Hello,

We fit out indoor flight halls for universities. Our next customer studies low-power visual navigation and needs a small quadcopter that students can fly, crash and repair. We expect to order 20 a year.

It carries the customer's event camera facing forward (28 x 24 x 21 mm, 1/4-20 thread with an M3 hole 10 mm beside it) and a 65 x 30 mm computer with holes at 58 x 23 mm. Beyond these it must lift 300 g of changing payload, which needs 5 V at 3 A through USB Type-C. Without payload it should weigh no more than 1.7 kg. We want ten minutes of hover with payload, and full lift of at least twice the loaded weight.

The aircraft goes in and out of the flight cage ready to fly, through a hatch 700 mm wide and 300 mm high. The hall is dry and heated. Its chargers take four-cell lithium polymer packs with a five-way JST XH balance plug. Packs must be changed without tools.

Every flight is on a safety tether from the ceiling. The cord has a stiffness of 10 N/mm, ends in a snap hook of 5 mm wire, and may catch the aircraft after a free fall of 0.5 m. Learners also land badly: allow for three times the loaded weight on one side of the landing gear. A broken arm must be exchangeable with hand tools and no soldering. The transmitter needs a kill switch, and the aircraft must land if it loses the signal.

We aim at 1,900 euros each, without camera and computer, and have no budget for tooling.

As we understand it, you have sheet metal, machining, woodworking and several kinds of 3D printing in house, with outside moulders, foundries, circuit board makers and the usual catalogue suppliers.

Regards

---

**What the hall asks of the aircraft**

I plan for 1,570 g empty and 1,870 g loaded, a weight of 18.3 N. Three loads size the structure:

- Lift: 12 N per rotor at full speed, 48 N in all.
- Tether: mg + √((mg)² + 2·k·mg·h) = 18 + √(18² + 2 × 10,000 × 18.3 × 0.5) ≈ 450 N. Every piece then loads its mounting with 450 / 18.3 = 25 times its own weight.
- Landing: 3 × 18.3 = 55 N on one skid.

**Rotors that fit the hatch**

1. *Propellers of 260 mm on a 480 mm motor diagonal.* The swept width is 595 mm and neighbouring discs stay 75 mm apart. With the same gap, 305 mm propellers would sweep 685 mm and leave 7 mm a side in the hatch. Propellers of 203 mm need about 28% more rotor power, and so a heavier pack.

2. *Direct drive by bought 2216 motors, 920 rpm/V.* The motor constant is 60 / (2π × 920) = 0.0104 N m/A, so 17 A gives the 0.17 N m needed at 9,000 rpm. Hover at 5,600 rpm needs 0.17 × (5,600 / 9,000)² = 0.066 N m, against 0.12 N m lasting. A reducer would add mass and gain nothing. Two ball bearings carry the shaft, and a clip under the lower one takes the thrust. Right-hand and left-hand propeller threads tighten under torque and prevent a swap.

3. *A four-cell 4.5 Ah pack.* At an estimated 260 W for 1,750 g, the loaded aircraft takes 260 × (1.87 / 1.75)^1.5 = 287 W. The pack gives 14.8 × 4.5 × 0.8 = 53 Wh, which lasts 11.1 minutes, or 10.5 with 16 W more for a payload at full draw. A 4 Ah pack saves 50 g, but would last only 47 × 60 / (260 × (1.82 / 1.75)^1.5 + 16) = 9.7 minutes.

**Arms that students can replace**

4. *Four separate arms between two plates.* A one-piece cross needs fewer screws, but one broken limb scraps the whole frame. Each arm has five M3 screws, a supply plug and a throttle plug.

5. *Printed PA12 with a glued 5 x 5 mm carbon spar.* At 80 arms a year and no tooling money, moulding is out. Nylon alone is too soft: at 1.7 GPa an 8 x 6.5 mm spine would bend about 70 mm under 12 N at 175 mm, before the side rails help. The spar, at 120 GPa, bends 3.4 mm. The worst load is the tether catch, when the 90 g motor and propeller push down with 22 N. That puts 22 × 175 / 20.8 = 185 MPa into the spar, and the arm's own mass adds to it; pultruded carbon is several times stronger. The spar ends just inboard of the outer screws, so glue and nylon must pass its load on to the root. Aluminium limiters keep the motor screws' preload off the nylon.

6. *The lower plate is the power board.* It is 2 mm FR4 with four copper layers and feeds the arms without a separate harness. The top plate is bare FR4 from the same supplier; it does not conduct and lets radio through.

**A tether above, a battery below**

7. *The pack hangs under the hub.* On top it would lie below the tether, and hands would reach between propellers whose tips pass 107 mm from the centre. The tray hangs on two 10 mm carbon rails. The pack sits on hook-and-loop patches between tabs and 10 mm kerbs, and a floor hole lets a finger push its tail up. Lifted over 14 mm kerbs, the 32 mm pack would pass the payload plate's screws with 0.4 mm to spare; now it has 4.4 mm. A strap through two slots in the floor goes round the pack and is closed for every flight, as the patches alone may let a tumble throw it out.

8. *A 4 mm aluminium guard deck carries the tether eye.* Four M3 x 35 screws take the pull through spacers into the arm roots, 113 N each. The weakest section passes through both eye screws: 225 N × 31.1 mm / 48.3 mm³ = 145 MPa, 53% of the 276 MPa yield of 6061-T6. The eye's 14 mm bore takes the hook.

9. *The payload plate is clamped on the same rails,* so it can move to balance the load, within the gaps between leg sockets, hangers and tray.

**Legs for bad landings**

10. *Carbon tubes in printed clamps.* The legs lean out 18° to skids 191 mm apart. With 55 N at the end of a foam sleeve, the skid tube sees 55 × 93 / 58 = 88 MPa where it leaves its clamp, and the leg tube at most 55 × √(113² + 50²) / 166 = 41 MPa; carbon tube bears several hundred. Stock tubes need no tooling, and a broken one is replaced by loosening screws.

**Current, signals and vibration**

11. *Current.* Each motor is held to 12 V and 17 A. Four draw 4 × 12 × 17 / 14.3 = 57 A, under the XT60 plug's 60 A. With a low pack and all electronics on, the sum comes to about 60 A, where the flight controller takes the throttle back. The speed controllers hang under the arms in the propeller wash. Their supply pairs are tied to the arms, and the phase leads pass through slots beside the spar.

12. *The flight controller floats on foam.* Four 6 x 6 x 5 mm blocks of 0.08 MPa foam give 2.3 N/mm. With about 29 g on them that is 45 Hz, half the 93 Hz of the rotors in hover.

13. *Plugs.* The computer's 5 V socket is of another series than the signal ports, so its lead fits none of them.

14. *The payload regulator is screwed under the power board,* on two standoffs behind the rear plate hanger. Hung on its leads, it could swing into a propeller. Its USB lead measures 80 mm from the solder pads to the plug's tip, and the nearest blade passes 88 mm from those pads. The payload therefore turns its USB port to the tail, and stays under 25 mm high below the regulator. That is the last 11 mm of its plate as drawn, and more when the plate is moved back. How hard a pull the lead's two soldered cores bear is to be tested.

**How the pieces are made**

- Nylon powder printing: arms, leg sockets, skid tees, hangers, tray, controller case. Screws that are undone in service get metal inserts or locknuts. The tray's rear clips are reamed, since they grip the rails by spring.
- Board house: power board, top plate, payload plate, electronics.
- Guard deck: laser cut, then drilled and countersunk. Deck posts: turned. Tether eye: milled.
- Pads and dampers: laser cut. Skid sleeves: foam tube, cut and grooved.
- Bought: motors, propellers, tubes, spars, pack, strap, radios, plugs, grommets, fasteners.

**Order of assembly**

1. Solder each speed controller's sockets and leads, then shrink its sleeve.
2. Fit inserts, limiters, spar, motor and speed controller to each arm.
3. Solder the power board; add leg sockets, rail hangers, computer, payload regulator with its two soldered leads, camera and receiver.
4. Screw on the arms and plug in their supply.
5. Connect the Wi-Fi lead, then fit the top plate with its radio.
6. Fit the flight controller and its plugs, then posts, deck and eye.
7. Clamp on legs and skids.
8. Turn the airframe over, lay the payload carrier and the tray with its pack strapped on, slide the rails through from the tail and tighten six screws.
9. Connect the pack, check the motors' directions, unplug it again, and fit the propellers last.

For service, the battery plug is the isolator.

**Check against the brief**

- Hatch: met, 595 of 700 mm wide and 269 of 300 mm high over the whip antenna.
- Mass: 1,570 g by estimate with all plugs and leads, under 1.7 kg. To be weighed.
- Lift: met by calculation, 48 / 18.3 = 2.6 times the loaded weight, against the two asked.
- Hover with 300 g: 11.1 minutes calculated, or 53 × 60 / (287 + 16) = 10.5 when the payload draws its full 15 W; to be tested, as the power is an estimate.
- Tether: missed until a reel keeps the cord taut, as told below. The deck holds. The eye's 2 mm rim, the spars' glued roots, the inserts in nylon and the loaded tray are to be tested.
- Landing: the tubes hold; the printed clamps are to be tested.
- Pack change without tools: the pack clears kerb and payload plate, as long as the payload sits on top of its plate. Swinging it past the left leg is to be tried, and so is closing the strap under the payload plate.
- Arm exchange: met, five screws and two plugs, no soldering.
- Kill switch and landing on signal loss: the receiver and flight controller allow for both. The transmitter is still to be chosen, and the software to be tested.
- Camera, computer and charger: met by the given threads, holes and plug.
- Payload supply: a 5 V, 3 A regulator with a USB Type-C plug; to be tested under load. Whether every payload can turn its port to the tail and stay under 25 mm there is still to be asked of the buyer.
- Price: not yet costed against the 1,900 euros. Printed nylon, stock tubes and catalogue motors serve it, and nothing needs a mould.

Weak spot, and what must change:

- A slack tether could reach the propellers, so the hall must keep it taut. That takes a spring reel at the ceiling, which locks within the 0.5 m of free fall. Still to be worked out is a spring pull that takes up the cord at flying speed and leaves the aircraft steady. The reel is not in the model that follows.

Next steps:

1. Work out the reel's pull, choose the reel and ask the buyer whether the hall's ceiling can take it; release waits for it.
2. Try the pack with its strap in the tray and under the payload plate, and time its hover with full payload; release waits for this too, as the tray may change.
3. Try the reel with a dummy of the aircraft's weight. Before release it must lock in a fall and run free at flying speed.
4. Load the eye, an arm's glued root and inserts, and the tray with its pack as in the tether catch, and the leg clamps with 55 N. Choose the transmitter, test kill switch, signal loss and the payload supply with its lead, ask the buyer about the payloads' ports and heights, and weigh and cost the aircraft. All this, too, comes before release.

design.py (build123d, millimetres) builds the pieces and their assembly, and ends with product, the parts list, where each made piece names the folder of its shop programs. Its other words: bodies: what moves as one, the first standing still; joins: how the copies of a body hold; joints: a tree, each at 0 in the pose drawn; cables: drawn only; order: each copy with the way it comes from, and how far; show: about six seconds of the product at work; yearly: how many are made in a year; spec: the ratings, loads, sizes and flows of such a product; drives: what moves each axis; tools: tool points with their payload; balances: it walks, flies, swims or balances. Part 1 of 2:

FILE: design.py
"""AI research quadcopter: 480 mm frame, four direct-drive rotors, battery tray on twin rails. The nose is +y."""

import math

from build123d import *


# ---- Layout
MOTOR_R, MOTOR_Z, DIHEDRAL = 240, 197, 4.5
ARM_AZIMUTHS = (45, 135, 225, 315)  # front right, front left, rear left, rear right
SPIN = (1, -1, 1, -1)  # 1: anticlockwise from above
BLADE_ANGLES = (-87, 21, 88, 80)
PLATE_T, POWER_Z, ROOT_H = 2, 163, 20
ROOT_Z = POWER_Z + PLATE_T
TOP_Z = ROOT_Z + ROOT_H
HUB_TOP = TOP_Z + PLATE_T
RAIL_X, RAIL_Z = 30, 152
SKID_X, SKID_Z, LEG_LEAN = 95.5, 9.5, 18
TUBE_D, TUBE_L, TUBE_WALL = 10, 250, 1
LEG_D, LEG_L, LEG_START = 16, 150, 6
M3, M3_CLEAR, M3_CORE, M3_SINK = 3, 3.4, 2.5, 6.8
INSERT_D, INSERT_L, INSERT_HOLE = 4, 4, 5
CLIP_BORE = TUBE_D - 0.15  # the tray's rear clips are reamed, and spring onto the rails
TUBE_LEAD = 0.4

# ---- Arm: x runs outward from the hub's axis
ARM_PLAN = ((38, 4), (60, 18), (82, 18), (150, 14), (226, 12))
ARM_T, PAD_D, PAD_T, PAD_RELIEF = 4, 42, 4.2, 8.5
CROWN = 1.8
ARM_CROWN = ((90, -0.3), (112, CROWN), (150, CROWN), (186, 1.6), (210, -0.3))  # radius and rise of the rounded back
LIMITER_D, LIMITER_FLANGE_D, LIMITER_FLANGE_T, LIMITER_BORE = 4.5, 7.5, 0.8, 3.3  # takes a motor screw's preload off the nylon
ARM_BELLY = ((146, ARM_T), (107, 6.7))  # radius and depth where the arm deepens toward its root
FOOT_H, FOOT_D, HEEL_R, GUSSET_R = 9.5, 9, 58, 78
ROOT_INNER, ROOT_OUTER, ROOT_SIDE = 44, 65, 13
FEET = ((ROOT_OUTER, ROOT_SIDE), (ROOT_OUTER, -ROOT_SIDE))  # their screws lie outside the rails, where a key reaches them
ROOT_HOLES = ((ROOT_INNER, 0), *FEET)
SPINE_W, SPINE_DEPTH = 8, 6.5
SPAR, SPAR_L, SPAR_END, GLUE_GAP = 5, 164, -14, 0.25  # carbon spar in the spine
TRUSS_START, TRUSS_PITCH, TRUSS_BAYS, TRUSS_WEB, TRUSS_RAIL = 82, 11, 10, 1.8, 2.2
LEAD_SLOT_AT, LEAD_SLOT_L, LEAD_SLOT_W = -26.5, 19, 5.6
MOTOR_PITCHES = (16, 19)  # 22xx motor mount: M3, 16 x 19 cross
TIE_AT, TIE_W, TIE_T = -94, 2.5, 0.9

# ---- Motor, a bought 2216 outrunner: z from the arm's pad
MOTOR_D, MOTOR_H = 28, 31
BASE_H, BASE_SPOKE, BASE_NOTCH, BASE_NOTCH_R, BASE_VENT, BASE_VENT_AT = 7.2, 7, 5.7, 3.2, 6, 9.6
TUBE_TOP, STATOR_SEAT_D, BEARING_D = 26, 12.4, 9  # bearing tube
STATOR_Z, STATOR_D, STATOR_L, STATOR_BORE, TEETH, TOOTH_W = 9.5, 22, 16, 11, 12, 1.8
POLES, AIR_GAP, MAGNET_ARC = 14, 0.25, 21
RING_Z, RING_TOP, RING_BORE = 7.7, 28, 25.6
CAP_T, CAP_SPIGOT, CAP_RECESS_D, CAP_RECESS_TOP, CAP_BOSS_D, CAP_EDGE = MOTOR_H - RING_TOP, 1.8, 23, 0.9, 8, 1.2
CAP_VENTS, CAP_SPOKE, CAP_VENT_R, CAP_VENT_FLOOR = 6, 3.6, 1.6, 0.6
SHAFT_D, SHAFT_FOOT, SHAFT_PLAY, CLIP_D, CLIP_T = 4, -2.2, 0.05, 7, 0.6
ADAPTER_D, ADAPTER_FOOT_D, ADAPTER_FLATS, ADAPTER_H = 9.5, 8, 8, 6.5
# Self-tightening propeller thread M6 x 1: right-hand on the silver adapters, left-hand on the black ones
PROP_THREAD, PROP_PITCH, STUD_L, PROP_THREAD_L = 6, 1, 6, 6.5
PROP_HUB_D, PROP_FLARE, PROP_HUB_H, PROP_DOME_D, PROP_DOME_H = 14, 2, 6, 13, 2
PROP_Z = MOTOR_H + ADAPTER_H
# Blade of 4.5 inch pitch: radius, chord, angle, thickness, height and sweep of the chord's middle
BLADE = ((5, 11, 0, 3.6, 4, 0), (12, 15, 12, 3.7, 3.6, -0.3), (22, 24, 21, 3.2, 2.5, -1), (34, 28, 22, 2.7, 1.7, -1), (55, 25, 18, 2.2, 1.5, -1),
         (80, 20, 14, 1.7, 1.4, -1), (105, 14, 11, 1.3, 1.2, -1), (120, 10, 9, 1.1, 1.1, -1), (130, 7, 8, 0.9, 1, -1))
BLADE_EDGE = 0.3

# ---- Hub
POWER_OUTLINE = ((18, 110), (18, 75), (42, 75), (42, 58), (60, 40), (62, 20))
POWER_CORNER = 2
TOP_CORNER_R, TOP_CORNER_W, TOP_WAIST, TOP_ROUND = 76, 18, 52, 4
TOP_WINDOW, TOP_WINDOW_Y, TOP_SLOT, TOP_SLOT_X = (34, 18), 19, (9, 28), 39  # cable ways
POST_H, POST_D, POST_FLARE_D, POST_SHOULDER, POST_NECK_D = 25, 8, 10.5, 19.5, 6
DECK_Z, DECK_T, DECK_END_R, DECK_WAIST = HUB_TOP + POST_H, 4, 5, 16
EYE_D, EYE_BORE, EYE_Z, EYE_T = 18, 14, 12.5, 6
EYE_SCREWS, EYE_THREAD, EYE_DRILL = ((-6, 0), (6, 0)), 4.8, 5.8
WHIP_AT, WHIP_L, WHIP_HOLE = (12, 45), 82, 5.5

# ---- Landing gear
SOCKET_X = SKID_X - (POWER_Z - SKID_Z) * math.tan(math.radians(LEG_LEAN))
LEG_SPAN = (POWER_Z - SKID_Z) / math.cos(math.radians(LEG_LEAN))
CLAMP_D, CLAMP_PLAY, EAR_T, EAR_Y, EAR_R, SLIT = 20.5, 0.25, 7, 14, 3.8, 1.2
SOCKET_L, SOCKET_PINCH, FLANGE, FLANGE_X = 19.5, 15, (24, 35, 5), 3
SOCKET_HOLES = [(FLANGE_X + x, y) for x in (-8, 8) for y in (-13.5, 13.5)]
TEE_D, TEE_L, TEE_H = 15, 40, 27
TEE_PINCHES = ((-EAR_Y, 10.8), (EAR_Y, 10.8), (-EAR_Y, 22))
SLEEVE_D, SLEEVE_L, SLEEVE_RIBS, SLEEVE_GROOVE_W, SLEEVE_GROOVE_D, SLEEVE_FROM = 19, 92, 6, 1.5, 16, 21
SKID_CAP_D, SKID_CAP_L, SKID_CAP_END = 12, 12, 1

# ---- Under the hub
HANGER_Y, HANGER_W, HANGER_T, HANGER_BORE, HANGER_SCREWS = 69, 24, 8, 14, 16
GROMMET_D, GROMMET_LIP = 17, 1.5
CARRIER_YS, CARRIER_T, CARRIER_DROP, CARRIER_BAR, CARRIER_SCREWS = (-40, 30), 8, 30, 6.5, 18
RING_D, RING_BACK, CLIP_MOUTH = 16, 1.2, 8  # clips and clamps on the rails are thickest opposite their mouths
RAIL_SCREW_X, RAIL_EAR, RAIL_EAR_LOW, RAIL_EAR_TOP, RAIL_SLIT = 11, 15, 3.8, 6, 2.4  # pinch clamps on the rails
PAYLOAD_PLATE, PAYLOAD_SLOT, PAYLOAD_SLOT_X = (36, 100), (5, 44), 10
PAYLOAD_Y, PAYLOAD_Z = sum(CARRIER_YS) / 2, RAIL_Z - CARRIER_DROP - PLATE_T
TRAY_Y, TRAY_Z, TRAY_W, TRAY_L, TRAY_T, TRAY_RIB = -15, 72, 74, 202, 2.5, 4
PYLON_Y, PYLON_T, PYLON_ROOT = 94, 8, 4
STOP_X, STOP_W, STOP_DROP, STOP_T, STOP_RISE, STOP_PLAY = 23.2, 6.4, 18.5, 6, 13, 0.5  # fingers behind the front grommets
PYLON = ((0, 0), (24, 0), (21, 3), (20.5, 9), (28.5, 75), (24, 79), (19, 68), (0, 10))
TAB_T, TAB_H, CORNER_TAB_L, SIDE_TAB_L, SIDE_TAB_Y = 4, 25, 16, 24, 40
KERB_H, KERB_ROOM, FRONT_KERB_L = 10, (2.5, 5), 28  # left of the pack and in front of it, with room for the largest pack
FINGER_HOLE, FINGER_HOLE_Y, STRAP_SLOT, STRAP_SLOT_X = 20, -62, (3, 23), 19  # under the pack
BATTERY, BATTERY_PLAY, GRIP_PAD, GRIP_PAD_Y = (44, 144, 32), 0.8, (38, 26, 2), 36
STRAP_W, STRAP_T = 20, 1.5

# ---- Electronics
FOAM_PAD = (8, 30, 1)
DAMPER, DAMPER_AT, DAMPER_ROOM = (6, 6, 5), (14, 21.5), 0.5  # open-cell foam of 0.08 MPa: the case floats at 45 Hz, half the rotors' rate in hover
PEG_D, PEG_L, PEG_Y, PEG_HOLE = 3, 3, 22, 5  # two pegs line the case up, and stop it in a knock
ESC, ESC_AT, ESC_ROOM, SHRINK_T = (42, 20, 1.2), -63, 1.7, 0.4
ESC_PAD_X, ESC_PHASE_Y, ESC_SUPPLY_Y, ESC_THROTTLE_Y = 18.4, (6.4, 0, -6.4), 6.4, 1.1
BULLET_PIN, BULLET_D, BULLET_SOCKET_L, BULLET_SLOT, BULLET_DEPTH, BULLET_CUP = 3.5, 4.5, 13, 4, 7, 4.5  # 3.5 mm motor connectors
ESC_Z = -SPINE_DEPTH - FOAM_PAD[2] - SHRINK_T - ESC_ROOM - ESC[2]
CASE, CASE_Y, CASE_WALL, CASE_FLOOR, CASE_SPLIT, CASE_CORNER, CASE_GAP = (40, 53, 15.5), -21.5, 1.4, 1.2, 4.5, 2.5, 1.5
CASE_Z = HUB_TOP + CASE_GAP
CASE_SEAT, CASE_PILOT = 9.6, 1.8  # the screws go in from above
FLIGHT_BOARD, FLIGHT_HOLES, FLIGHT_HOLE = (36.6, 49.6, 1.6), 30.5, 2.4  # 30.5 mm controller pattern
FLIGHT_TOP = CASE_SPLIT + FLIGHT_BOARD[2]
PIN_PITCH, HEADER_X, HEADER_Y, SERVO_PLUG_L = 2.54, -3, -18, 14  # 2.54 mm servo header
GH_SOCKET, GH_PLUG = (8.25, 4.1, 4.25), (6.2, 5.6, 3)  # JST GH, four ways
PORT_PLAY, LATCH_ROOM, GH_PORT, GH_Y, TONGUE_SET = 1, 2, 11, 23.7, 0.1  # the sockets stand in the wall, so that fingers reach plug and latch
FLIGHT_SOCKETS = ((11, -GH_Y, 180), (11, GH_Y, 0), (0, GH_Y, 0), (-11, GH_Y, 0))  # receiver, supply, radio, computer
SIDE_PORT, USB_Y, USB_PORT_H, GNSS_Y = 13, 6.5, 7, -3  # USB Type-C on the right, JST GH of six ways on the left
BUTTON_AT, BUTTON, BUTTON_H, BUTTON_CAP = (7.2, -10.8), (6, 6, 3.5), 12, 6
LAMP_AT, LIGHT_PIPE, BUZZER_AT = (-10.2, -11.2), (3, 8), (0, 16.5)
PH_SOCKET, PH_PLUG, PH_PLUG_OUT = (7.9, 6, 5.5), (5.8, 6.85, 4.5), 2  # JST PH, two ways: the computer's supply mates with no signal port
SENSE_SOCKET_AT, COMPUTER_SOCKET_AT = (21, -16), (-21, -14)  # on the power board: GH to the flight controller, PH to the computer
BATTERY_PADS, REGULATOR_PADS = ((0, 70), (-12, 70)), ((17.5, -55), (17.5, -60))  # the latter lie straight above the regulator's own
XT30, XT30_PITCH, XT30_R, XT30_BACK, XT30_FACE, XT30_NOSE = (13.5, 10.2, 5.2), 5, 58, 4, 8.5, 5.6  # XT30 between each arm's feet
BATTERY_HOLE, LEAD_HOLE, XT30_HOLE = 2.6, 2, 1.9  # plated, for 12 AWG and 14 AWG cores and the sockets' pins
RECEIVER, RECEIVER_AT = (25, 45, 10), (2, -85.5)
RADIO, RADIO_Y = (28, 42, 9), -31
COMPUTER, COMPUTER_Y, COMPUTER_HOLES, STANDOFF_H = (30, 65, 1.4), 27, (23, 58), 7
RIBBON_SOCKET, COAX_AT, COAX_SOCKET = (16, 4, 2), (10.5, -3), (2, 1.2)  # 22-way 0.5 mm FFC and U.FL
CAMERA, CAMERA_Y, CAMERA_THREAD, CAMERA_LOCK_X = (28, 24, 21), 96, 6.35, 10  # 1/4-20 tripod thread, and an M3 screw against turning
REGULATOR, REGULATOR_IN, REGULATOR_OUT = (19, 41, 1.2), ((-1.5, 17.5), (-6.5, 17.5)), ((-6.5, -17.5), (-2.5, -17.5))
REGULATOR_TEST_PADS, CORE_HOLE = ((4.9, 17.5), (4.9, 13)), 1.2
REGULATOR_HOLES, REGULATOR_Y = ((6.5, -17), (-6.5, 9)), -53.5  # it lies across the airframe, under the power board
XT60, XT60_PITCH = (15.6, 8, 16), 7.2
BALANCE_PLUG, BALANCE_AT = (7.5, 4.1, 14.8), (-14, 86, 13)  # JST XH, five ways


def polar(radius, angle):
    return radius * math.cos(math.radians(angle)), radius * math.sin(math.radians(angle))


def turned_about_z(point, angle):
    spot = Vector(*point).rotate(Axis.Z, angle)
    return spot.X, spot.Y


def grid(across, along, y=0):
    return [(i * across / 2, y + j * along / 2) for i in (-1, 1) for j in (-1, 1)]


def arm_top(radius):
    """Height of the arm's sloping top above its feet."""
    return MOTOR_Z - ROOT_Z - (MOTOR_R - radius) * math.tan(math.radians(DIHEDRAL))


def arm_half_width(radius):
    (r0, w0), (r1, w1) = next(pair for pair in zip(ARM_PLAN, ARM_PLAN[1:]) if radius <= pair[1][0])
    return w0 + (w1 - w0) * (radius - r0) / (r1 - r0)


def half_section(*points):
    """The outline of a round piece, as radius and height."""
    with BuildSketch(Plane.XZ) as sketch:
        with BuildLine():
            Polyline(*points, close=True)
        make_face()
    return sketch.sketch


def notch(spoke, spokes, radius, reach):
    """The gap between two spokes, open outward along x and round at its root."""
    apex = spoke / 2 / math.sin(math.pi / spokes)
    dx, dy = polar(reach, 180 / spokes)
    with BuildSketch() as sketch:
        Polygon((apex, 0), (apex + dx, -dy), (apex + dx, dy), align=None)
        fillet(sketch.vertices().sort_by(Axis.X)[0], radius)
    return sketch.sketch


ON_FLOOR = (Align.CENTER, Align.CENTER, Align.MIN)
HANGING = (Align.CENTER, Align.CENTER, Align.MAX)
PAD_PLACE = Pos(MOTOR_R, 0, arm_top(MOTOR_R)) * Rot(0, -DIHEDRAL, 0)
MOTOR_HOLES = [polar(MOTOR_PITCHES[k % 2] / 2, 45 + 90 * k) for k in range(4)]
ROOT_SCREWS = [turned_about_z(hole, azimuth) for azimuth in ARM_AZIMUTHS for hole in ROOT_HOLES]
XT30_PINS = [turned_about_z((XT30_R, side * XT30_PITCH / 2), azimuth) for azimuth in ARM_AZIMUTHS for side in (-1, 1)]
FOOT_SCREWS = [turned_about_z(hole, azimuth) for azimuth in ARM_AZIMUTHS for hole in FEET]
HANGERS = grid(2 * RAIL_X, 2 * HANGER_Y)
HANGER_HOLES = [(x + side * HANGER_SCREWS / 2, y) for x, y in HANGERS for side in (-1, 1)]
LEG_HOLES = [(side * (SOCKET_X + x), side * y) for side in (1, -1) for x, y in SOCKET_HOLES]
STANDOFFS = grid(*COMPUTER_HOLES, COMPUTER_Y)
REGULATOR_STANDOFFS = [(y, REGULATOR_Y + x) for x, y in REGULATOR_HOLES]
POSTS = ROOT_SCREWS[::3]
PAYLOAD_HOLES = grid(CARRIER_SCREWS, CARRIER_YS[1] - CARRIER_YS[0])
DAMPERS, PEGS = grid(2 * DAMPER_AT[0], 2 * DAMPER_AT[1]), ((0, PEG_Y), (0, -PEG_Y))
HEADER_XS = [HEADER_X + (k - 1.5) * PIN_PITCH for k in range(4)]


# ---------------------------------------------------------------- Airframe

def truss_windows():
    """Triangles on each side of the spine, pointing in and out by turns."""
    with BuildSketch() as sketch:
        for bay in range(TRUSS_BAYS):
            corners = []
            for k in range(bay, bay + 3):
                radius = TRUSS_START + k * TRUSS_PITCH
                corners.append((radius, arm_half_width(radius) - TRUSS_RAIL + TRUSS_WEB / 2 if k % 2 else (SPINE_W - TRUSS_WEB) / 2))
            with BuildSketch(mode=Mode.PRIVATE) as window:
                Polygon(*(corners[::-1] if bay % 2 == 0 else corners), align=None)
                offset(amount=-TRUSS_WEB / 2, kind=Kind.INTERSECTION)
                fillet(window.vertices(), 0.6)
            add(window.sketch)
        mirror(about=Plane.XZ)
    return sketch.sketch


def crown_section(radius, rise):
    """A circular segment across the arm, whose chord lies within it."""
    half = arm_half_width(radius) - 0.4
    with BuildSketch(Plane(PAD_PLACE * Plane.YZ.offset(radius - MOTOR_R).location)) as sketch:
        with BuildLine():
            ThreePointArc((-half, -1), (0, rise), (half, -1))
            Line((half, -1), (-half, -1))
        make_face()
    return sketch.sketch


def make_arm():
    """Upswept trussed arm."""
    pad = Plane(PAD_PLACE)
    knee = MOTOR_R - (arm_top(MOTOR_R) - ROOT_H) / math.tan(math.radians(DIHEDRAL))
    root, tip = ARM_PLAN[0][0], ARM_PLAN[-1][0]
    with BuildPart() as arm:
        with BuildSketch():
            Polygon(*[(r, -w) for r, w in ARM_PLAN], *ARM_PLAN[::-1], align=None)
        extrude(amount=2 * ROOT_H)
        with BuildSketch(Plane.XZ):
            Polygon((root, FOOT_H), (GUSSET_R - 3, FOOT_H), *[(r, arm_top(r) - depth) for r, depth in ARM_BELLY[::-1]],
                    (tip, arm_top(tip) - ARM_T), (tip, arm_top(tip)), (knee, ROOT_H), (root, ROOT_H), align=None)
        extrude(amount=PAD_D, both=True, mode=Mode.INTERSECT)
        loft([crown_section(*row) for row in ARM_CROWN], ruled=True)
        # Motor pad and spine
        with BuildSketch(pad):
            Circle(PAD_D / 2)
        extrude(amount=-PAD_T)
        with BuildSketch(pad.offset(-1)):
            with Locations((SPAR_END - SPAR_L / 2, 0)):
                RectangleRounded(SPAR_L + 4, SPINE_W, 1.5)
        extrude(amount=1 - SPINE_DEPTH)
        # Two feet, with the supply's plug between them
        with Locations(*FEET):
            Cylinder(FOOT_D / 2, FOOT_H + 1, align=ON_FLOOR)
        with BuildSketch(Plane.XZ.offset(ROOT_SIDE), Plane.XZ.offset(-ROOT_SIDE)):
            Polygon((ROOT_OUTER, 0), (ROOT_OUTER + 5, 0), (GUSSET_R, FOOT_H + 1.5), (HEEL_R, FOOT_H + 1.5), (HEEL_R, FOOT_H), align=None)
        extrude(amount=FOOT_D / 2 - 1, both=True)
        # Windows
        extrude(truss_windows(), amount=2 * ROOT_H, dir=(0, 0, 1), mode=Mode.SUBTRACT)
        with BuildSketch():
            Polygon((50, -3), (58, -7), (58, 7), (50, 3), align=None)
        extrude(amount=ROOT_H, mode=Mode.SUBTRACT)
        with BuildSketch(pad):
            with Locations(*[(LEAD_SLOT_AT, side * (SPINE_W + LEAD_SLOT_W + 0.2) / 2) for side in (-1, 1)]):
                SlotOverall(LEAD_SLOT_L, LEAD_SLOT_W)
            with PolarLocations(15.5, 3, -90, 270):
                SlotOverall(10, 5, rotation=90)
            Circle(PAD_RELIEF / 2)
            with Locations(*MOTOR_HOLES):
                Circle(LIMITER_D / 2)
        extrude(amount=SPINE_DEPTH + 1, both=True, mode=Mode.SUBTRACT)
        with BuildSketch(pad.offset(-ARM_T)):  # seats for the limiters' flanges
            with Locations(*MOTOR_HOLES):
                Circle(LIMITER_FLANGE_D / 2 + 0.3)
        extrude(amount=-SPINE_DEPTH, mode=Mode.SUBTRACT)
        # Groove for the spar
        with BuildSketch(pad.offset(SPAR - SPINE_DEPTH)):
            with Locations((SPAR_END - SPAR_L / 2, 0)):
                Rectangle(SPAR_L + 1, SPAR + 2 * GLUE_GAP)
        extrude(amount=-2 * SPAR, mode=Mode.SUBTRACT)
        # Inserts, above and below
        with Locations(*FEET, *[(x, y, ROOT_H) for x, y in ROOT_HOLES]):
            Cylinder(INSERT_D / 2, 2 * INSERT_HOLE, mode=Mode.SUBTRACT)
    return arm.part


def make_arm_spar():
    with BuildPart() as spar:
        Box(SPAR_L, SPAR, SPAR, align=ON_FLOOR)
    return spar.part


def make_power_board():
    """The lower centre plate carries the battery's current to the four arms."""
    side = [*POWER_OUTLINE, *[(x, -y) for x, y in POWER_OUTLINE[::-1]]]
    with BuildPart() as board:
        with BuildSketch() as sketch:
            Polygon(*side[::-1], *[(-x, y) for x, y in side], align=None)
            fillet(sketch.vertices(), POWER_CORNER)
            with Locations(*FOOT_SCREWS, *HANGER_HOLES, *LEG_HOLES, (CAMERA_LOCK_X, CAMERA_Y)):
                Circle(M3_CLEAR / 2, mode=Mode.SUBTRACT)
            with Locations(*STANDOFFS, *REGULATOR_STANDOFFS):
                Circle(1.4, mode=Mode.SUBTRACT)
            with Locations((0, CAMERA_Y)):
                Circle(3.3, mode=Mode.SUBTRACT)
            for pads, hole in ((BATTERY_PADS, BATTERY_HOLE), (REGULATOR_PADS, LEAD_HOLE), (XT30_PINS, XT30_HOLE)):
                with Locations(*pads):
                    Circle(hole / 2, mode=Mode.SUBTRACT)
        extrude(amount=PLATE_T)
    return board.part


def make_top_plate():
    with BuildPart() as plate:
        with BuildSketch() as sketch:
            with BuildLine():
                for azimuth in ARM_AZIMUTHS:
                    right, left = (turned_about_z((TOP_CORNER_R, side * TOP_CORNER_W), azimuth) for side in (-1, 1))
                    Line(right, left)
                    ThreePointArc(left, polar(TOP_WAIST, azimuth + 45), turned_about_z(right, 90))
            make_face()
            fillet(sketch.vertices(), TOP_ROUND)
            with Locations((0, TOP_WINDOW_Y)):
                RectangleRounded(*TOP_WINDOW, TOP_ROUND, mode=Mode.SUBTRACT)
            with Locations((TOP_SLOT_X, 0), (-TOP_SLOT_X, 0)):
                SlotOverall(TOP_SLOT[1], TOP_SLOT[0], rotation=90, mode=Mode.SUBTRACT)
            with Locations(*ROOT_SCREWS):
                Circle(M3_CLEAR / 2, mode=Mode.SUBTRACT)
            with Locations(WHIP_AT):
                Circle(WHIP_HOLE / 2, mode=Mode.SUBTRACT)
            with Locations(*[(x, CASE_Y + y) for x, y in PEGS]):
                Circle(PEG_HOLE / 2, mode=Mode.SUBTRACT)
        extrude(amount=PLATE_T)
    return plate.part


def make_deck_post():
    """A spacer: one long screw draws deck, post and top plate down on the arm's root."""
    r, neck, flare, bore = POST_D / 2, POST_NECK_D / 2, POST_FLARE_D / 2, M3_CLEAR / 2
    with BuildPart() as post:
        revolve(half_section((bore, 0), (r, 0), (r, POST_SHOULDER - 4.5), (flare, POST_SHOULDER - 0.8), (flare, POST_SHOULDER),
                             (neck, POST_SHOULDER), (neck, POST_H), (bore, POST_H)), Axis.Z)
    return post.part


def make_guard_deck():
    """A cross over the flight controller, which takes the tether's pull to the four arms."""
    with BuildPart() as deck:
        with BuildSketch():
            with BuildLine():
                for azimuth in ARM_AZIMUTHS:
                    right, left = (turned_about_z((ROOT_INNER, side * DECK_END_R), azimuth) for side in (-1, 1))
                    ThreePointArc(right, polar(ROOT_INNER + DECK_END_R, azimuth), left)
                    bay = DECK_WAIST + 2
                    start = turned_about_z((bay, DECK_END_R), azimuth)
                    end = turned_about_z((bay, -DECK_END_R), azimuth + 90)
                    Line(left, start)
                    RadiusArc(start, end, bay - DECK_END_R)
                    Line(end, turned_about_z(right, 90))
            make_face()
        extrude(amount=DECK_T)
        with Locations(*[(x, y, DECK_T) for x, y in POSTS]):
            CounterSinkHole(M3_CLEAR / 2, M3_SINK / 2, counter_sink_angle=90)
        with Locations(*[(x, y, DECK_T) for x, y in EYE_SCREWS]):
            Hole(M3_CLEAR / 2)
    return deck.part


def make_tether_eye():
    with BuildPart() as eye:
        with BuildSketch():
            with Locations((0, EYE_Z)):
                Circle(EYE_D / 2)
            Rectangle(EYE_D, EYE_Z, align=(Align.CENTER, Align.MIN))
            with Locations((0, EYE_Z)):
                Circle(EYE_BORE / 2, mode=Mode.SUBTRACT)
        extrude(amount=EYE_T / 2, both=True)
        with Locations(Plane.XZ):
            with Locations(*EYE_SCREWS):
                Hole(M3 / 2, EYE_THREAD)
                Hole(M3_CORE / 2, EYE_DRILL)
    return eye.part


# ---------------------------------------------------------------- Landing gear

def make_leg_socket():
    """Its origin is where the leg's axis meets the power board."""
    down = Plane(Rot(0, -LEG_LEAN, 0))
    with BuildPart() as socket:
        with BuildSketch(down.offset(FLANGE[2])):
            Circle(CLAMP_D / 2)
            RectangleRounded(EAR_T, 2 * (EAR_Y + EAR_R), 1)
        extrude(amount=-SOCKET_L - FLANGE[2])
        split(bisect_by=Plane.XY.offset(-1), keep=Keep.BOTTOM)
        with BuildSketch():
            with Locations((FLANGE_X, 0)):
                RectangleRounded(FLANGE[0], FLANGE[1] + 1, 4)
        extrude(amount=-FLANGE[2])
        with BuildSketch(down.offset(LEG_START + LEG_L - LEG_SPAN)):
            Circle((LEG_D + CLAMP_PLAY) / 2)
        extrude(amount=-SOCKET_L, mode=Mode.SUBTRACT)
        with BuildSketch(down.offset(-FLANGE[2] - 1.5)):
            Rectangle(SLIT, 2 * FLANGE[1])
        extrude(amount=-SOCKET_L, mode=Mode.SUBTRACT)
        with Locations(down):
            with Locations(*[(0, side * EAR_Y, -SOCKET_PINCH) for side in (-1, 1)]):
                Cylinder(M3_CLEAR / 2, EAR_T + 1, rotation=(0, 90, 0), mode=Mode.SUBTRACT)
            with Locations((0, 0, -SOCKET_L)):
                Cone(LEG_D / 2 + 0.6, LEG_D / 2 - 0.4, 1, align=ON_FLOOR, mode=Mode.SUBTRACT)
        with Locations(*SOCKET_HOLES):
            Cylinder(INSERT_D / 2, INSERT_HOLE, align=HANGING, mode=Mode.SUBTRACT)
    return socket.part


def make_skid_tee():
    """Slit in the plane of both tubes, so that its three screws close it on leg and skid."""
    with BuildPart() as tee:
        revolve(half_section((0, 0), (TEE_D / 2 - 0.5, 0), (CLAMP_D / 2, LEG_START), (CLAMP_D / 2, TEE_H), (0, TEE_H)), Axis.Z)
        Cylinder(TEE_D / 2, TEE_L, rotation=(90, 0, 0))
        with BuildSketch(Plane.YZ) as web:
            reach, low = EAR_Y + EAR_R, TEE_PINCHES[0][1] + EAR_R
            Polygon((-reach, 0), (reach, 0), (reach, low), (0, low), (0, TEE_H - 1), (-reach, TEE_H - 1), align=None)
            fillet([v for v in web.vertices() if v.Y > 1 and abs(v.X) > 1], 3)
        extrude(amount=EAR_T / 2, both=True)
        Cylinder((TUBE_D + CLAMP_PLAY) / 2, TEE_L, rotation=(90, 0, 0), mode=Mode.SUBTRACT)
        with Locations((0, 0, LEG_START)):
            Cylinder((LEG_D + CLAMP_PLAY) / 2, TEE_H, align=ON_FLOOR, mode=Mode.SUBTRACT)
        with Locations((0, 0, TEE_H)):
            Cone(LEG_D / 2 - 0.4, LEG_D / 2 + 0.6, 1, align=HANGING, mode=Mode.SUBTRACT)
        Box(SLIT, TEE_L, TEE_H, align=ON_FLOOR, mode=Mode.SUBTRACT)
        with Locations(*[(0, y, z) for y, z in TEE_PINCHES]):
            Cylinder(M3_CLEAR / 2, EAR_T + 1, rotation=(0, 90, 0), mode=Mode.SUBTRACT)
    return tee.part


def carbon_tube(diameter, length):
    with BuildPart() as tube:
        with BuildSketch():
            Circle(diameter / 2)
            Circle(diameter / 2 - TUBE_WALL, mode=Mode.SUBTRACT)
        extrude(amount=length)
        chamfer([rim for rim in tube.edges().filter_by(GeomType.CIRCLE) if rim.radius > diameter / 2 - TUBE_WALL / 2], TUBE_LEAD)
    return tube.part


SLEEVE_GROOVES = [k * SLEEVE_L / SLEEVE_RIBS for k in range(1, SLEEVE_RIBS)]
SLEEVE_BORE = TUBE_D - 0.5


def make_skid_sleeve():
    with BuildPart() as sleeve:
        with BuildSketch():
            Circle(SLEEVE_D / 2)
            Circle(SLEEVE_BORE / 2, mode=Mode.SUBTRACT)
        extrude(amount=SLEEVE_L)
        with BuildSketch(*[Plane.XY.offset(z) for z in SLEEVE_GROOVES]):
            Circle(SLEEVE_D)
            Circle(SLEEVE_GROOVE_D / 2, mode=Mode.SUBTRACT)
        extrude(amount=SLEEVE_GROOVE_W / 2, both=True, mode=Mode.SUBTRACT)
    return sleeve.part


def make_skid_cap():
    with BuildPart() as cap:
        with Locations((0, 0, SKID_CAP_END)):
            Cylinder(SKID_CAP_D / 2, SKID_CAP_L, align=HANGING)
        fillet(cap.edges().sort_by(Axis.Z)[-1], 0.8)
        Cylinder(TUBE_D / 2 - 0.1, SKID_CAP_L, align=HANGING, mode=Mode.SUBTRACT)
    return cap.part


# ---------------------------------------------------------------- Rails and what hangs on them

def make_rail_hanger():
    """Its origin is on the rail's axis."""
    rise = POWER_Z - RAIL_Z
    with BuildPart() as hanger:
        with BuildSketch(Plane.XZ) as sketch:
            with Locations((0, rise)):
                Rectangle(HANGER_W, rise + HANGER_W / 2 - 1, align=(Align.CENTER, Align.MAX))
            fillet(sketch.vertices().group_by(Axis.Y)[0], HANGER_W / 2 - 1)
            Circle(HANGER_BORE / 2, mode=Mode.SUBTRACT)
        extrude(amount=HANGER_T / 2, both=True)
        with Locations(*[(side * HANGER_SCREWS / 2, 0, rise) for side in (-1, 1)]):
            Cylinder(INSERT_D / 2, INSERT_HOLE, align=HANGING, mode=Mode.SUBTRACT)
    return hanger.part


def make_grommet():
    bore, waist, lip, half = TUBE_D / 2 - 0.15, HANGER_BORE / 2, GROMMET_D / 2, HANGER_T / 2
    with BuildPart() as grommet:
        revolve(half_section((bore, -half - GROMMET_LIP), (lip - 1, -half - GROMMET_LIP), (lip, -half - 0.5), (lip, -half), (waist, -half), (waist, half),
                             (lip, half), (lip, half + 0.5), (lip - 1, half + GROMMET_LIP), (bore, half + GROMMET_LIP)), Axis.Z)
    return grommet.part


RAIL_SCREWS = (-RAIL_X - RAIL_SCREW_X, RAIL_X + RAIL_SCREW_X)


def clamp_ring():
    """A ring round a rail, with two ears toward +x."""
    with BuildSketch() as sketch:
        with Locations((0, -RAIL_EAR_LOW)):
            Rectangle(RAIL_EAR, RAIL_EAR_LOW + RAIL_EAR_TOP, align=(Align.MIN, Align.MIN))
        fillet(sketch.vertices().group_by(Axis.X)[-1], 0.8)
        with Locations((-RING_BACK, 0)):
            Circle(RING_D / 2)
    return sketch.sketch


def clamp_gap():
    """The bore and slit of that ring."""
    with BuildSketch() as sketch:
        Circle((TUBE_D + CLAMP_PLAY) / 2)
        Rectangle(RAIL_EAR + 1, RAIL_SLIT, align=(Align.MIN, Align.CENTER))
    return sketch.sketch


def lead_ins(bore, width):
    """The chamfers at both ends of a rail's bore, about the y axis."""
    with BuildPart() as cones:
        with Locations(Plane.XZ.offset(width / 2), Plane.ZX.offset(width / 2)):
            Cone(bore / 2 - TUBE_LEAD, bore / 2 + TUBE_LEAD, 2 * TUBE_LEAD, align=HANGING)
    return cones.part


def clamp_holes():
    """The screw comes from below, into an insert in the upper ear."""
    with BuildPart() as holes:
        Cylinder(M3_CLEAR / 2, 2 * RAIL_EAR_TOP)
        with Locations((0, 0, RAIL_EAR_TOP)):
            Cylinder(INSERT_D / 2, 2 * INSERT_L)
    return holes.part


def make_plate_hanger():
    """A V of slotted struts, clamped on the rails wherever the payload balances."""
    foot, bar = PAYLOAD_PLATE[0] / 2 - 1, CARRIER_BAR - CARRIER_DROP
    with BuildPart() as hanger:
        with BuildSketch(Plane.XZ):
            Polygon((0, -CARRIER_DROP), (foot, -CARRIER_DROP), (RAIL_X + 1, -5), (RAIL_X - 7, -1), (foot - 9, bar), (0, bar), align=None)
            with Locations((RAIL_X, 0)):
                add(clamp_ring())
                add(clamp_gap(), mode=Mode.SUBTRACT)
            with Locations((19.7, -15)):
                SlotOverall(16, 3.4, rotation=58, mode=Mode.SUBTRACT)
            mirror(about=Plane.YZ)
        extrude(amount=CARRIER_T / 2, both=True)
        with Locations((RAIL_X, 0), (-RAIL_X, 0)):
            add(lead_ins(TUBE_D + CLAMP_PLAY, CARRIER_T), mode=Mode.SUBTRACT)
        with Locations(*[(x, 0) for x in RAIL_SCREWS]):
            add(clamp_holes(), mode=Mode.SUBTRACT)
        with Locations(*[(side * CARRIER_SCREWS / 2, 0, -CARRIER_DROP) for side in (-1, 1)]):
            Cylinder(INSERT_D / 2, INSERT_HOLE, align=ON_FLOOR, mode=Mode.SUBTRACT)
    return hanger.part


def make_payload_plate():
    with BuildPart() as plate:
        with BuildSketch():
            RectangleRounded(*PAYLOAD_PLATE, TOP_ROUND)
            with Locations((PAYLOAD_SLOT_X, 0), (-PAYLOAD_SLOT_X, 0)):  # strap slots
                SlotOverall(PAYLOAD_SLOT[1], PAYLOAD_SLOT[0], rotation=90, mode=Mode.SUBTRACT)
            with Locations(*PAYLOAD_HOLES):
                Circle(M3_CLEAR / 2, mode=Mode.SUBTRACT)
        extrude(amount=PLATE_T)
    return plate.part


def upright(width, height, root):
    """The section of a wall that stands on the floor, with a fillet on each side."""
    with BuildSketch() as sketch:
        Rectangle(width, height, align=(Align.CENTER, Align.MIN))
        Rectangle(width + 2 * root, root, align=(Align.CENTER, Align.MIN))
        with Locations((width / 2 + root, root), (-width / 2 - root, root)):
            Circle(root, mode=Mode.SUBTRACT)
    return sketch.sketch


def tray_frame(clamped):
    """One of the tray's two V frames, with its root fillets: pinch clamps at the nose, open clips at the tail."""
    rise = RAIL_Z - TRAY_Z
    with BuildPart() as frame:
        with BuildSketch(Plane.XZ):
            Polygon(*PYLON, align=None)
            with Locations((RAIL_X, rise)):
                if clamped:
                    add(clamp_ring())
                    add(clamp_gap(), mode=Mode.SUBTRACT)
                else:
                    with Locations((-RING_BACK, 0)):
                        Circle(RING_D / 2)
                    Circle(CLIP_BORE / 2, mode=Mode.SUBTRACT)
                    Rectangle(RING_D, CLIP_MOUTH, align=(Align.MIN, Align.CENTER), mode=Mode.SUBTRACT)
            mirror(about=Plane.YZ)
        extrude(amount=PYLON_T / 2 + PYLON_ROOT, both=True)
        with BuildSketch(Plane.YZ):
            add(upright(PYLON_T, RAIL_Z, PYLON_ROOT))
        extrude(amount=TRAY_W, both=True, mode=Mode.INTERSECT)
        with Locations((RAIL_X, 0, rise), (-RAIL_X, 0, rise)):
            add(lead_ins(TUBE_D + CLAMP_PLAY if clamped else CLIP_BORE, PYLON_T), mode=Mode.SUBTRACT)
        if clamped:
            with Locations(*[(x, 0, rise) for x in RAIL_SCREWS]):
                add(clamp_holes(), mode=Mode.SUBTRACT)
    return frame.part


def make_battery_tray():
    """Its origin is the middle of the floor's top. The rails slide through its clips from the tail.

    The front clamps and the two fingers take the front grommets between them, and so locate tray and rails both ways.
    The pack is changed with the tray in place: a finger pushes its tail up through the floor, and it is lifted over the left kerb."""
    grip, end = BATTERY[0] / 2 + BATTERY_PLAY, BATTERY[1] / 2 + BATTERY_PLAY
    left, front = -grip - KERB_ROOM[0], end + KERB_ROOM[1]
    stop, low = HANGER_Y - HANGER_T / 2 - GROMMET_LIP - STOP_PLAY - TRAY_Y, RAIL_Z - TRAY_Z - STOP_DROP
    with BuildPart() as tray:
        for y, clamped in ((PYLON_Y, True), (-PYLON_Y, False)):
            with Locations((0, y)):
                add(tray_frame(clamped))
        with BuildSketch(Plane.YZ.offset(STOP_X), Plane.YZ.offset(-STOP_X)):
            Polygon((stop - STOP_T, low), (PYLON_Y, low), (PYLON_Y, low + STOP_T), (stop, low + STOP_T), (stop, low + STOP_RISE - 1),
                    (stop - 1, low + STOP_RISE), (stop - STOP_T, low + STOP_RISE), align=None)
        extrude(amount=STOP_W / 2, both=True)
        # Floor, with a rib under each long edge
        Box(TRAY_W, TRAY_L, TRAY_RIB, align=HANGING)
        with Locations((0, 0, -TRAY_T)):
            Box(TRAY_W - 2 * TRAY_RIB, TRAY_L, TRAY_RIB, align=HANGING, mode=Mode.SUBTRACT)
        with BuildSketch():
            with Locations((0, FINGER_HOLE_Y)):
                Circle(FINGER_HOLE / 2)
            with Locations((STRAP_SLOT_X, 0), (-STRAP_SLOT_X, 0)):
                SlotOverall(STRAP_SLOT[1], STRAP_SLOT[0], rotation=90)
        extrude(amount=-TRAY_T, mode=Mode.SUBTRACT)
        # Tabs to the right of the pack, a wall behind it, and two kerbs
        with BuildSketch(Plane.YZ.offset(grip + TAB_T / 2)):
            with Locations((SIDE_TAB_Y, 0)):
                add(upright(SIDE_TAB_L, TAB_H, PYLON_ROOT))
            with Locations((CORNER_TAB_L / 2 - end - TAB_T, 0)):
                add(upright(CORNER_TAB_L, TAB_H, PYLON_ROOT))
        extrude(amount=TAB_T / 2, both=True)
        with Locations((0, -end - TAB_T / 2, 0)):
            Box(2 * grip + TAB_T, TAB_T, TAB_H, align=ON_FLOOR)
        with BuildSketch():
            Polygon((left - TAB_T, -end - TAB_T), (0, -end - TAB_T), (0, -end), (left, -end), (left, front), (left + FRONT_KERB_L, front),
                    (left + FRONT_KERB_L, front + TAB_T), (left - TAB_T, front + TAB_T), align=None)
        extrude(amount=KERB_H)
    return tray.part


def flat_pad(size):
    with BuildPart() as pad:
        with BuildSketch():
            RectangleRounded(size[0], size[1], 1)
        extrude(amount=size[2])
    return pad.part


def make_grip_pad():
    """A patch of hook-and-loop tape."""
    return flat_pad(GRIP_PAD)


def make_foam_pad():
    return flat_pad(FOAM_PAD)


def make_damper():
    return flat_pad(DAMPER)


def make_pack_strap():
    """Its origin is the tray's. It runs under the floor, up through the two slots and round the pack."""
    neck, seat = 2 * STRAP_SLOT_X - STRAP_T, GRIP_PAD[2]
    with BuildPart() as strap:
        with BuildSketch(Plane.XZ):
            with Locations((0, seat + BATTERY[2] / 2)):
                RectangleRounded(BATTERY[0] + 2 * STRAP_T, BATTERY[2] + 2 * STRAP_T, 3)
            with Locations((0, -TRAY_T - STRAP_T)):
                Rectangle(neck + 2 * STRAP_T, TRAY_T + STRAP_T + seat, align=(Align.CENTER, Align.MIN))
            with Locations((0, -TRAY_T)):
                Rectangle(neck, TRAY_T + seat + 1, align=(Align.CENTER, Align.MIN), mode=Mode.SUBTRACT)
            with Locations((0, seat + BATTERY[2] / 2)):
                RectangleRounded(BATTERY[0], BATTERY[2], 1.5, mode=Mode.SUBTRACT)
        extrude(amount=STRAP_W / 2, both=True)
    return strap.part


# ---------------------------------------------------------------- Rotor drive

def make_motor_base():
    """Its two ball bearings are drawn as part of it"""
    r, seat, tube, bearing, bore = MOTOR_D / 2, STATOR_SEAT_D / 2, STATOR_BORE / 2, BEARING_D / 2, (SHAFT_D + SHAFT_PLAY) / 2
    with BuildPart() as base:
        revolve(half_section((bore, 0), (bearing - 0.3, 0), (bearing, 0.3), (bearing + 0.3, 0), (r - 0.4, 0), (r, 0.4), (r, BASE_H), (seat, BASE_H),
                             (seat, STATOR_Z), (tube, STATOR_Z), (tube, TUBE_TOP), (bore, TUBE_TOP)), Axis.Z)
        with BuildSketch():
            with PolarLocations(0, 4):
                add(notch(BASE_SPOKE, 4, BASE_NOTCH_R, r))
        extrude(amount=BASE_NOTCH, mode=Mode.SUBTRACT)
        with PolarLocations(BASE_VENT_AT, 4):
            Cylinder(BASE_VENT / 2, BASE_H, align=ON_FLOOR, mode=Mode.SUBTRACT)
        with Locations(*MOTOR_HOLES):
            Cylinder(M3 / 2, BASE_H, align=ON_FLOOR, mode=Mode.SUBTRACT)
    return base.part


def make_stator_core():
    with BuildPart() as core:
        with BuildSketch():
            Circle(STATOR_D / 2)
            Circle(STATOR_D / 2 - 0.8, mode=Mode.SUBTRACT)
            with PolarLocations(STATOR_D / 2, TEETH, 180 / TEETH):
                Rectangle(3, 1.2, mode=Mode.SUBTRACT)
            with PolarLocations(8.4, TEETH):
                Rectangle(4.4, TOOTH_W)
            Circle(6.8)
            Circle(STATOR_BORE / 2, mode=Mode.SUBTRACT)
        extrude(amount=STATOR_L)
    return core.part


def make_stator_winding():
    with BuildPart() as winding:
        with BuildSketch(*[Plane(Rot(0, 0, k * 360 / TEETH) * Plane.YZ.offset(7).location) for k in range(TEETH)]):
            with Locations((0, STATOR_L / 2)):
                RectangleRounded(3.5, STATOR_L + 4, 1.5)
                Rectangle(TOOTH_W, STATOR_L, mode=Mode.SUBTRACT)
        extrude(amount=3)
        with BuildSketch(Plane.XY.offset(-1.7)):  # the links between the coils
            Circle(7.6)
            Circle(6.5, mode=Mode.SUBTRACT)
        extrude(amount=1.2)
    return winding.part


def plain_ring(bore, outside, height):
    with BuildPart() as ring:
        with BuildSketch():
            Circle(outside / 2)
            Circle(bore / 2, mode=Mode.SUBTRACT)
        extrude(amount=height)
    return ring.part


def make_flux_ring():
    """With its magnets."""
    inner, outer = STATOR_D / 2 + AIR_GAP, (RING_BORE + MOTOR_D) / 4
    with BuildPart() as ring:
        magnet = revolve(half_section((inner, STATOR_Z), (outer, STATOR_Z), (outer, STATOR_Z + STATOR_L), (inner, STATOR_Z + STATOR_L)), Axis.Z, MAGNET_ARC, mode=Mode.PRIVATE)
        with Locations((0, 0, RING_Z)):
            add(plain_ring(RING_BORE, MOTOR_D, RING_TOP - RING_Z))
        with PolarLocations(0, POLES):
            add(magnet)
    return ring.part


def make_bell_cap():
    """Its origin is the top of the flux ring; its nose stands on the upper bearing."""
    r, spigot, bore, nose = MOTOR_D / 2, RING_BORE / 2, SHAFT_D / 2, TUBE_TOP - RING_TOP
    with BuildPart() as cap:
        revolve(half_section((bore, nose), (bore + 0.8, nose), (bore + 0.8, -CAP_SPIGOT), (spigot, -CAP_SPIGOT), (spigot, 0), (r, 0),
                             (r, CAP_T - CAP_EDGE), (r - CAP_EDGE, CAP_T), (bore, CAP_T)), Axis.Z)
        with BuildSketch(Plane.XY.offset(CAP_RECESS_TOP)):
            Circle(CAP_RECESS_D / 2)
            Circle(CAP_BOSS_D / 2, mode=Mode.SUBTRACT)
        extrude(amount=-2 * CAP_T, mode=Mode.SUBTRACT)
        with BuildSketch(Plane.XY.offset(CAP_VENT_FLOOR)):
            with PolarLocations(0, CAP_VENTS):
                add(notch(CAP_SPOKE, CAP_VENTS, CAP_VENT_R, r))
        extrude(amount=CAP_T, mode=Mode.SUBTRACT)
    return cap.part


def make_motor_shaft():
    """With its retaining clip."""
    r, clip = SHAFT_D / 2, CLIP_D / 2
    with BuildPart() as shaft:
        revolve(half_section((0, SHAFT_FOOT), (r - 0.3, SHAFT_FOOT), (r, SHAFT_FOOT + 0.3), (r, -SHAFT_PLAY - CLIP_T), (clip, -SHAFT_PLAY - CLIP_T),
                             (clip, -SHAFT_PLAY), (r, -SHAFT_PLAY), (r, MOTOR_H), (0, MOTOR_H)), Axis.Z)
    return shaft.part


def make_prop_adapter():
    """The motor's own propeller seat, with two flats for the spanner."""
    neck, stud, top = ADAPTER_D / 2, PROP_THREAD / 2, ADAPTER_H + STUD_L
    with BuildPart() as adapter:
        revolve(half_section((0, 0), (ADAPTER_FOOT_D / 2, 0), (neck, 1), (neck, ADAPTER_H), (stud, ADAPTER_H), (stud, top - 0.5), (stud - 0.5, top), (0, top)), Axis.Z)
        with Locations(*[(0, side * (ADAPTER_FLATS / 2 + 1), ADAPTER_H / 2 + 0.3) for side in (-1, 1)]):
            Box(ADAPTER_D, 2, ADAPTER_H - 2.6, mode=Mode.SUBTRACT)
    return adapter.part


def aerofoil(radius, chord, angle, thickness, height, sweep):
    """A cambered section whose leading edge is toward +y."""
    stations = ((0.08, 0.7), (0.3, 1), (0.65, 0.6), (1, 0))  # place along the chord, share of the thickness
    camber = lambda u: 0.14 * chord * (u * (1 - u) - 0.15)
    half = lambda share: (BLADE_EDGE + (thickness - BLADE_EDGE) * share) / 2
    upper, lower = ([(chord * (0.5 - u), camber(u) + side * half(share)) for u, share in stations] for side in (1, -1))
    nose = (chord / 2, camber(0))
    with BuildSketch(Plane.YZ.offset(radius) * Location((sweep, height, 0), angle)) as sketch:
        with BuildLine():
            Spline(*upper[::-1], nose, *lower)
            Line(lower[-1], upper[-1])
        make_face()
    return sketch.sketch


def make_propeller_ccw():
    """Its thread tightens under the motor's torque, and takes no motor of the other hand."""
    hub, dome, top = PROP_HUB_D / 2, PROP_DOME_D / 2, PROP_HUB_H + PROP_DOME_H
    with BuildPart() as propeller:
        blade = loft([aerofoil(*row) for row in BLADE])
        add(blade, rotation=(0, 0, 180))
        Cylinder(hub - 0.2, top, align=ON_FLOOR, mode=Mode.SUBTRACT)
        revolve(half_section((0, 0), (ADAPTER_D / 2, 0), (hub, PROP_FLARE), (hub, PROP_HUB_H), (dome, PROP_HUB_H), (dome, top - 1), (dome - 2, top), (0, top)), Axis.Z)
        Cylinder(PROP_THREAD / 2, PROP_THREAD_L, align=ON_FLOOR, mode=Mode.SUBTRACT)
    return propeller.part


def make_propeller_cw():
    with BuildPart() as propeller:
        add(make_propeller_ccw())
        mirror(about=Plane.XZ, mode=Mode.REPLACE)
    return propeller.part


# ---------------------------------------------------------------- Electronics

def bare_board(size, *holes):
    """holes: places, and their diameter."""
    with BuildPart() as board:
        with BuildSketch():
            RectangleRounded(size[0], size[1], 1)
            for places, diameter in holes:
                with Locations(*places):
                    Circle(diameter / 2, mode=Mode.SUBTRACT)
        extrude(amount=size[2])
    return board.part


CASE_SCREWS = grid(FLIGHT_HOLES, FLIGHT_HOLES)
# The GH ports in the case's wall: middle, width, and the turn of their mouth from +y
GH_PORTS = (((FLIGHT_SOCKETS[0][0], -CASE[1] / 2), GH_PORT, 180), ((0, CASE[1] / 2), 3 * GH_PORT, 0), ((-CASE[0] / 2, GNSS_Y), SIDE_PORT, 90))


def make_speed_controller():
    return bare_board(ESC)


def make_flight_board():
    """Its tongues carry the GH sockets out into the ports."""
    with BuildPart() as board:
        with BuildSketch() as sketch:
            Rectangle(*FLIGHT_BOARD[:2])
            for middle, width, turn in GH_PORTS:
                with Locations(Location(middle, turn) * Pos(0, -TONGUE_SET)):
                    Rectangle(width - 0.6, 4, align=(Align.CENTER, Align.MAX))
            fillet(sketch.vertices(), 0.6)
            with Locations(*CASE_SCREWS):
                Circle(FLIGHT_HOLE / 2, mode=Mode.SUBTRACT)
        extrude(amount=FLIGHT_BOARD[2])
    return board.part


def make_regulator_board():
    return bare_board(REGULATOR, (REGULATOR_IN, LEAD_HOLE), (REGULATOR_OUT, CORE_HOLE), (REGULATOR_HOLES, 2.8))


def make_shrink_sleeve():
    with BuildPart() as sleeve:
        with BuildSketch(Plane.YZ):
            with Locations((0, ESC[2] / 2)):
                RectangleRounded(ESC[1] + 2 * SHRINK_T, ESC[2] + 2 * (ESC_ROOM + SHRINK_T), 0.6 + SHRINK_T)
                RectangleRounded(ESC[1], ESC[2] + 2 * ESC_ROOM, 0.6, mode=Mode.SUBTRACT)
        extrude(amount=ESC[0] / 2 + 1, both=True)
    return sleeve.part


def make_bullet_socket():
    """Its origin is on the controller's edge, over which its slot is soldered."""
    with BuildPart() as socket:
        with BuildSketch(Plane.YZ.offset(-BULLET_SLOT)):
            Circle(BULLET_D / 2)
        extrude(amount=BULLET_SOCKET_L)
        Box(BULLET_SLOT, BULLET_D, ESC[2], align=(Align.MAX, Align.CENTER, Align.CENTER), mode=Mode.SUBTRACT)
        with BuildSketch(Plane.YZ.offset(BULLET_SOCKET_L - BULLET_SLOT)):
            Circle(BULLET_PIN / 2)
        extrude(amount=-BULLET_DEPTH - 0.5, mode=Mode.SUBTRACT)
    return socket.part


def make_bullet_plug():
    pin = BULLET_PIN / 2 + 0.02
    with BuildPart() as plug:
        revolve(half_section((0, -BULLET_DEPTH), (pin - 0.6, -BULLET_DEPTH), (pin, 1 - BULLET_DEPTH), (pin, 0), (BULLET_D / 2, 0),
                             (BULLET_D / 2, BULLET_CUP - 1), (1.2, BULLET_CUP), (0, BULLET_CUP)), Axis.Z)
    return plug.part


def xt30_outline(at, shrink):
    """Keyed by two chamfers on the minus side, which is +y."""
    with BuildSketch(Plane.YZ.offset(at) * Pos(0, XT30[2] / 2)) as sketch:
        Rectangle(XT30[1] - 2 * shrink, XT30[2] - 2 * shrink)
        chamfer(sketch.vertices().group_by(Axis.X)[-1], 1.5 - 0.6 * shrink)
    return sketch.sketch


def make_arm_socket():
    """Its origin is on the board, between its two pins."""
    with BuildPart() as socket:
        extrude(xt30_outline(XT30_BACK, 0), amount=XT30_FACE - XT30_BACK)
        extrude(xt30_outline(XT30_FACE, 0.7), amount=XT30_NOSE)
        with Locations((0, XT30_PITCH / 2), (0, -XT30_PITCH / 2)):
            with Locations((0, 0, XT30[2] / 2)):
                Cylinder(0.8, XT30[2] / 2 + PLATE_T + 0.5, align=HANGING)
            with Locations((-1, 0, XT30[2] / 2)):
                Cylinder(0.9, XT30_BACK + 1, rotation=(0, 90, 0), align=ON_FLOOR)
    return socket.part

def make_arm_plug():
    """Its origin is the socket's."""
    with BuildPart() as plug:
        extrude(xt30_outline(XT30_FACE, 0), amount=XT30[0])
        extrude(xt30_outline(XT30_FACE, 0.72), amount=XT30_NOSE + 0.4, mode=Mode.SUBTRACT)
    return plug.part


def make_cable_tie():
    side, low = arm_half_width(MOTOR_R + TIE_AT - TIE_W / 2), SPINE_DEPTH + 0.4
    with BuildPart() as tie:
        with BuildSketch(Plane.YZ):
            with BuildSketch(mode=Mode.PRIVATE) as loop:
                with BuildLine():
                    Polyline((-side, 0), (-side, -ARM_T - 0.3), (-10, -low), (10, -low), (side, -ARM_T - 0.3), (side, 0))
                    ThreePointArc((side, 0), (0, CROWN), (-side, 0))
                make_face()
            add(loop.sketch)
            offset(amount=TIE_T)
            with Locations((0, -low - 1.7)):
                Rectangle(4.5, 3)
            add(loop.sketch, mode=Mode.SUBTRACT)
        extrude(amount=TIE_W / 2, both=True)
    return tie.part


def make_controller_base():
    pocket = DAMPER[0] + 2 * DAMPER_ROOM
    with BuildPart() as base:
        with BuildSketch():
            RectangleRounded(CASE[0], CASE[1], CASE_CORNER)
        extrude(amount=CASE_SPLIT)
        with BuildSketch(Plane.XY.offset(CASE_FLOOR)):
            RectangleRounded(CASE[0] - 2 * CASE_WALL, CASE[1] - 2 * CASE_WALL, CASE_CORNER - CASE_WALL)
            with Locations(*DAMPERS):
                RectangleRounded(pocket + 2.6, pocket + 2.6, 1, mode=Mode.SUBTRACT)
            with Locations(*CASE_SCREWS):
                Circle(3.5, mode=Mode.SUBTRACT)
        extrude(amount=CASE_SPLIT, mode=Mode.SUBTRACT)
        with BuildSketch():
            with Locations(*DAMPERS):
                RectangleRounded(pocket, pocket, 1)
        extrude(amount=DAMPER[2] - CASE_GAP, mode=Mode.SUBTRACT)
        with Locations(*CASE_SCREWS):
            Cylinder(CASE_PILOT / 2, CASE_SPLIT, align=ON_FLOOR, mode=Mode.SUBTRACT)
        with Locations(BUZZER_AT):
            Cylinder(1.5, CASE_FLOOR, align=ON_FLOOR, mode=Mode.SUBTRACT)
        with Locations(*PEGS):
            Cylinder(PEG_D / 2, PEG_L, align=HANGING)
        chamfer(base.edges().group_by(Axis.Z)[0], 0.5)
    return base.part


def make_controller_lid():
    """Its origin is the base's. The ports are open downward, so that it drops over the sockets."""
    roof = CASE[2] - CASE_WALL
    with BuildPart() as lid:
        with BuildSketch(Plane.XY.offset(CASE_SPLIT)):
            RectangleRounded(CASE[0], CASE[1], CASE_CORNER)
        extrude(amount=CASE[2] - CASE_SPLIT)
        chamfer(lid.edges().group_by(Axis.Z)[-1], 0.8)
        with BuildSketch():
            RectangleRounded(CASE[0] - 2 * CASE_WALL, CASE[1] - 2 * CASE_WALL, CASE_CORNER - CASE_WALL)
            with Locations((HEADER_X, -CASE[1] / 2)):
                Rectangle(4 * PIN_PITCH + PORT_PLAY, 4)
        extrude(amount=roof, mode=Mode.SUBTRACT)
        with BuildSketch():
            for middle, width, turn in GH_PORTS:
                with Locations(middle):
                    Rectangle(width, 4, rotation=turn)
        extrude(amount=FLIGHT_TOP + GH_SOCKET[2] + LATCH_ROOM, mode=Mode.SUBTRACT)
        with Locations((CASE[0] / 2, USB_Y, CASE_SPLIT)):
            Box(4, SIDE_PORT, USB_PORT_H, align=ON_FLOOR, mode=Mode.SUBTRACT)
        # Pillars that hold the board down, with the screws' heads sunk in them
        with Locations(*[(x, y, CASE_SEAT) for x, y in CASE_SCREWS]):
            Cone(2.4, 3.6, CASE_SEAT - FLIGHT_TOP, align=HANGING)
            Cylinder(3.6, roof - CASE_SEAT, align=ON_FLOOR)
            Cylinder(2.35, CASE[2], align=ON_FLOOR, mode=Mode.SUBTRACT)
            Cylinder(FLIGHT_HOLE / 2, CASE_SEAT, align=HANGING, mode=Mode.SUBTRACT)
        # Arming button, status lamp, and the barometer's vent
        for spot, hole in ((BUTTON_AT, BUTTON_CAP + 0.8), (LAMP_AT, LIGHT_PIPE[0] + 0.3), ((0, 0), 2)):
            with Locations((*spot, CASE[2])):
                Hole(hole / 2, CASE_WALL)
    return lid.part


def make_arming_button():
    """Held at power-up, it starts the USB boot loader."""
    cap = BUTTON_CAP / 2
    with BuildPart() as button:
        revolve(half_section((0, 0), (1.75, 0), (1.75, BUTTON_H - 5), (cap, BUTTON_H - 5), (cap, BUTTON_H), (0, BUTTON_H)), Axis.Z)
        fillet(button.edges().sort_by(Axis.Z)[-1], 2)
        Box(*BUTTON, align=ON_FLOOR)
    return button.part


def make_light_pipe():
    with BuildPart() as pipe:
        Cylinder(LIGHT_PIPE[0] / 2, LIGHT_PIPE[1], align=HANGING)
        Cylinder(LIGHT_PIPE[0] / 2 + 0.8, 0.4, align=ON_FLOOR)
    return pipe.part


def make_servo_header():
    with BuildPart() as header:
        Box(4 * PIN_PITCH, PIN_PITCH, 3 * PIN_PITCH, align=(Align.CENTER, Align.MIN, Align.MIN))
        with BuildSketch(Plane.XZ):
            with Locations((0, 1.5 * PIN_PITCH)):
                with GridLocations(PIN_PITCH, PIN_PITCH, 4, 3):
                    Rectangle(0.64, 0.64)
        extrude(amount=6)
    return header.part


def make_servo_plug():
    with BuildPart() as plug:
        with BuildSketch(Plane.XZ):
            Rectangle(PIN_PITCH - 0.1, 3 * PIN_PITCH - 0.1)
        extrude(amount=SERVO_PLUG_L)
        with BuildSketch(Plane.XZ):
            with GridLocations(PIN_PITCH, PIN_PITCH, 1, 3):
                Rectangle(0.6, 0.6)
        extrude(amount=6.5, mode=Mode.SUBTRACT)
    return plug.part


def make_signal_socket():
    """Its mouth is toward +y."""
    with BuildPart() as socket:
        Box(*GH_SOCKET, align=ON_FLOOR)
        with Locations((0, GH_PLUG[1] / 2 - 1, GH_SOCKET[2] / 2)):
            Box(*GH_PLUG, mode=Mode.SUBTRACT)
    return socket.part
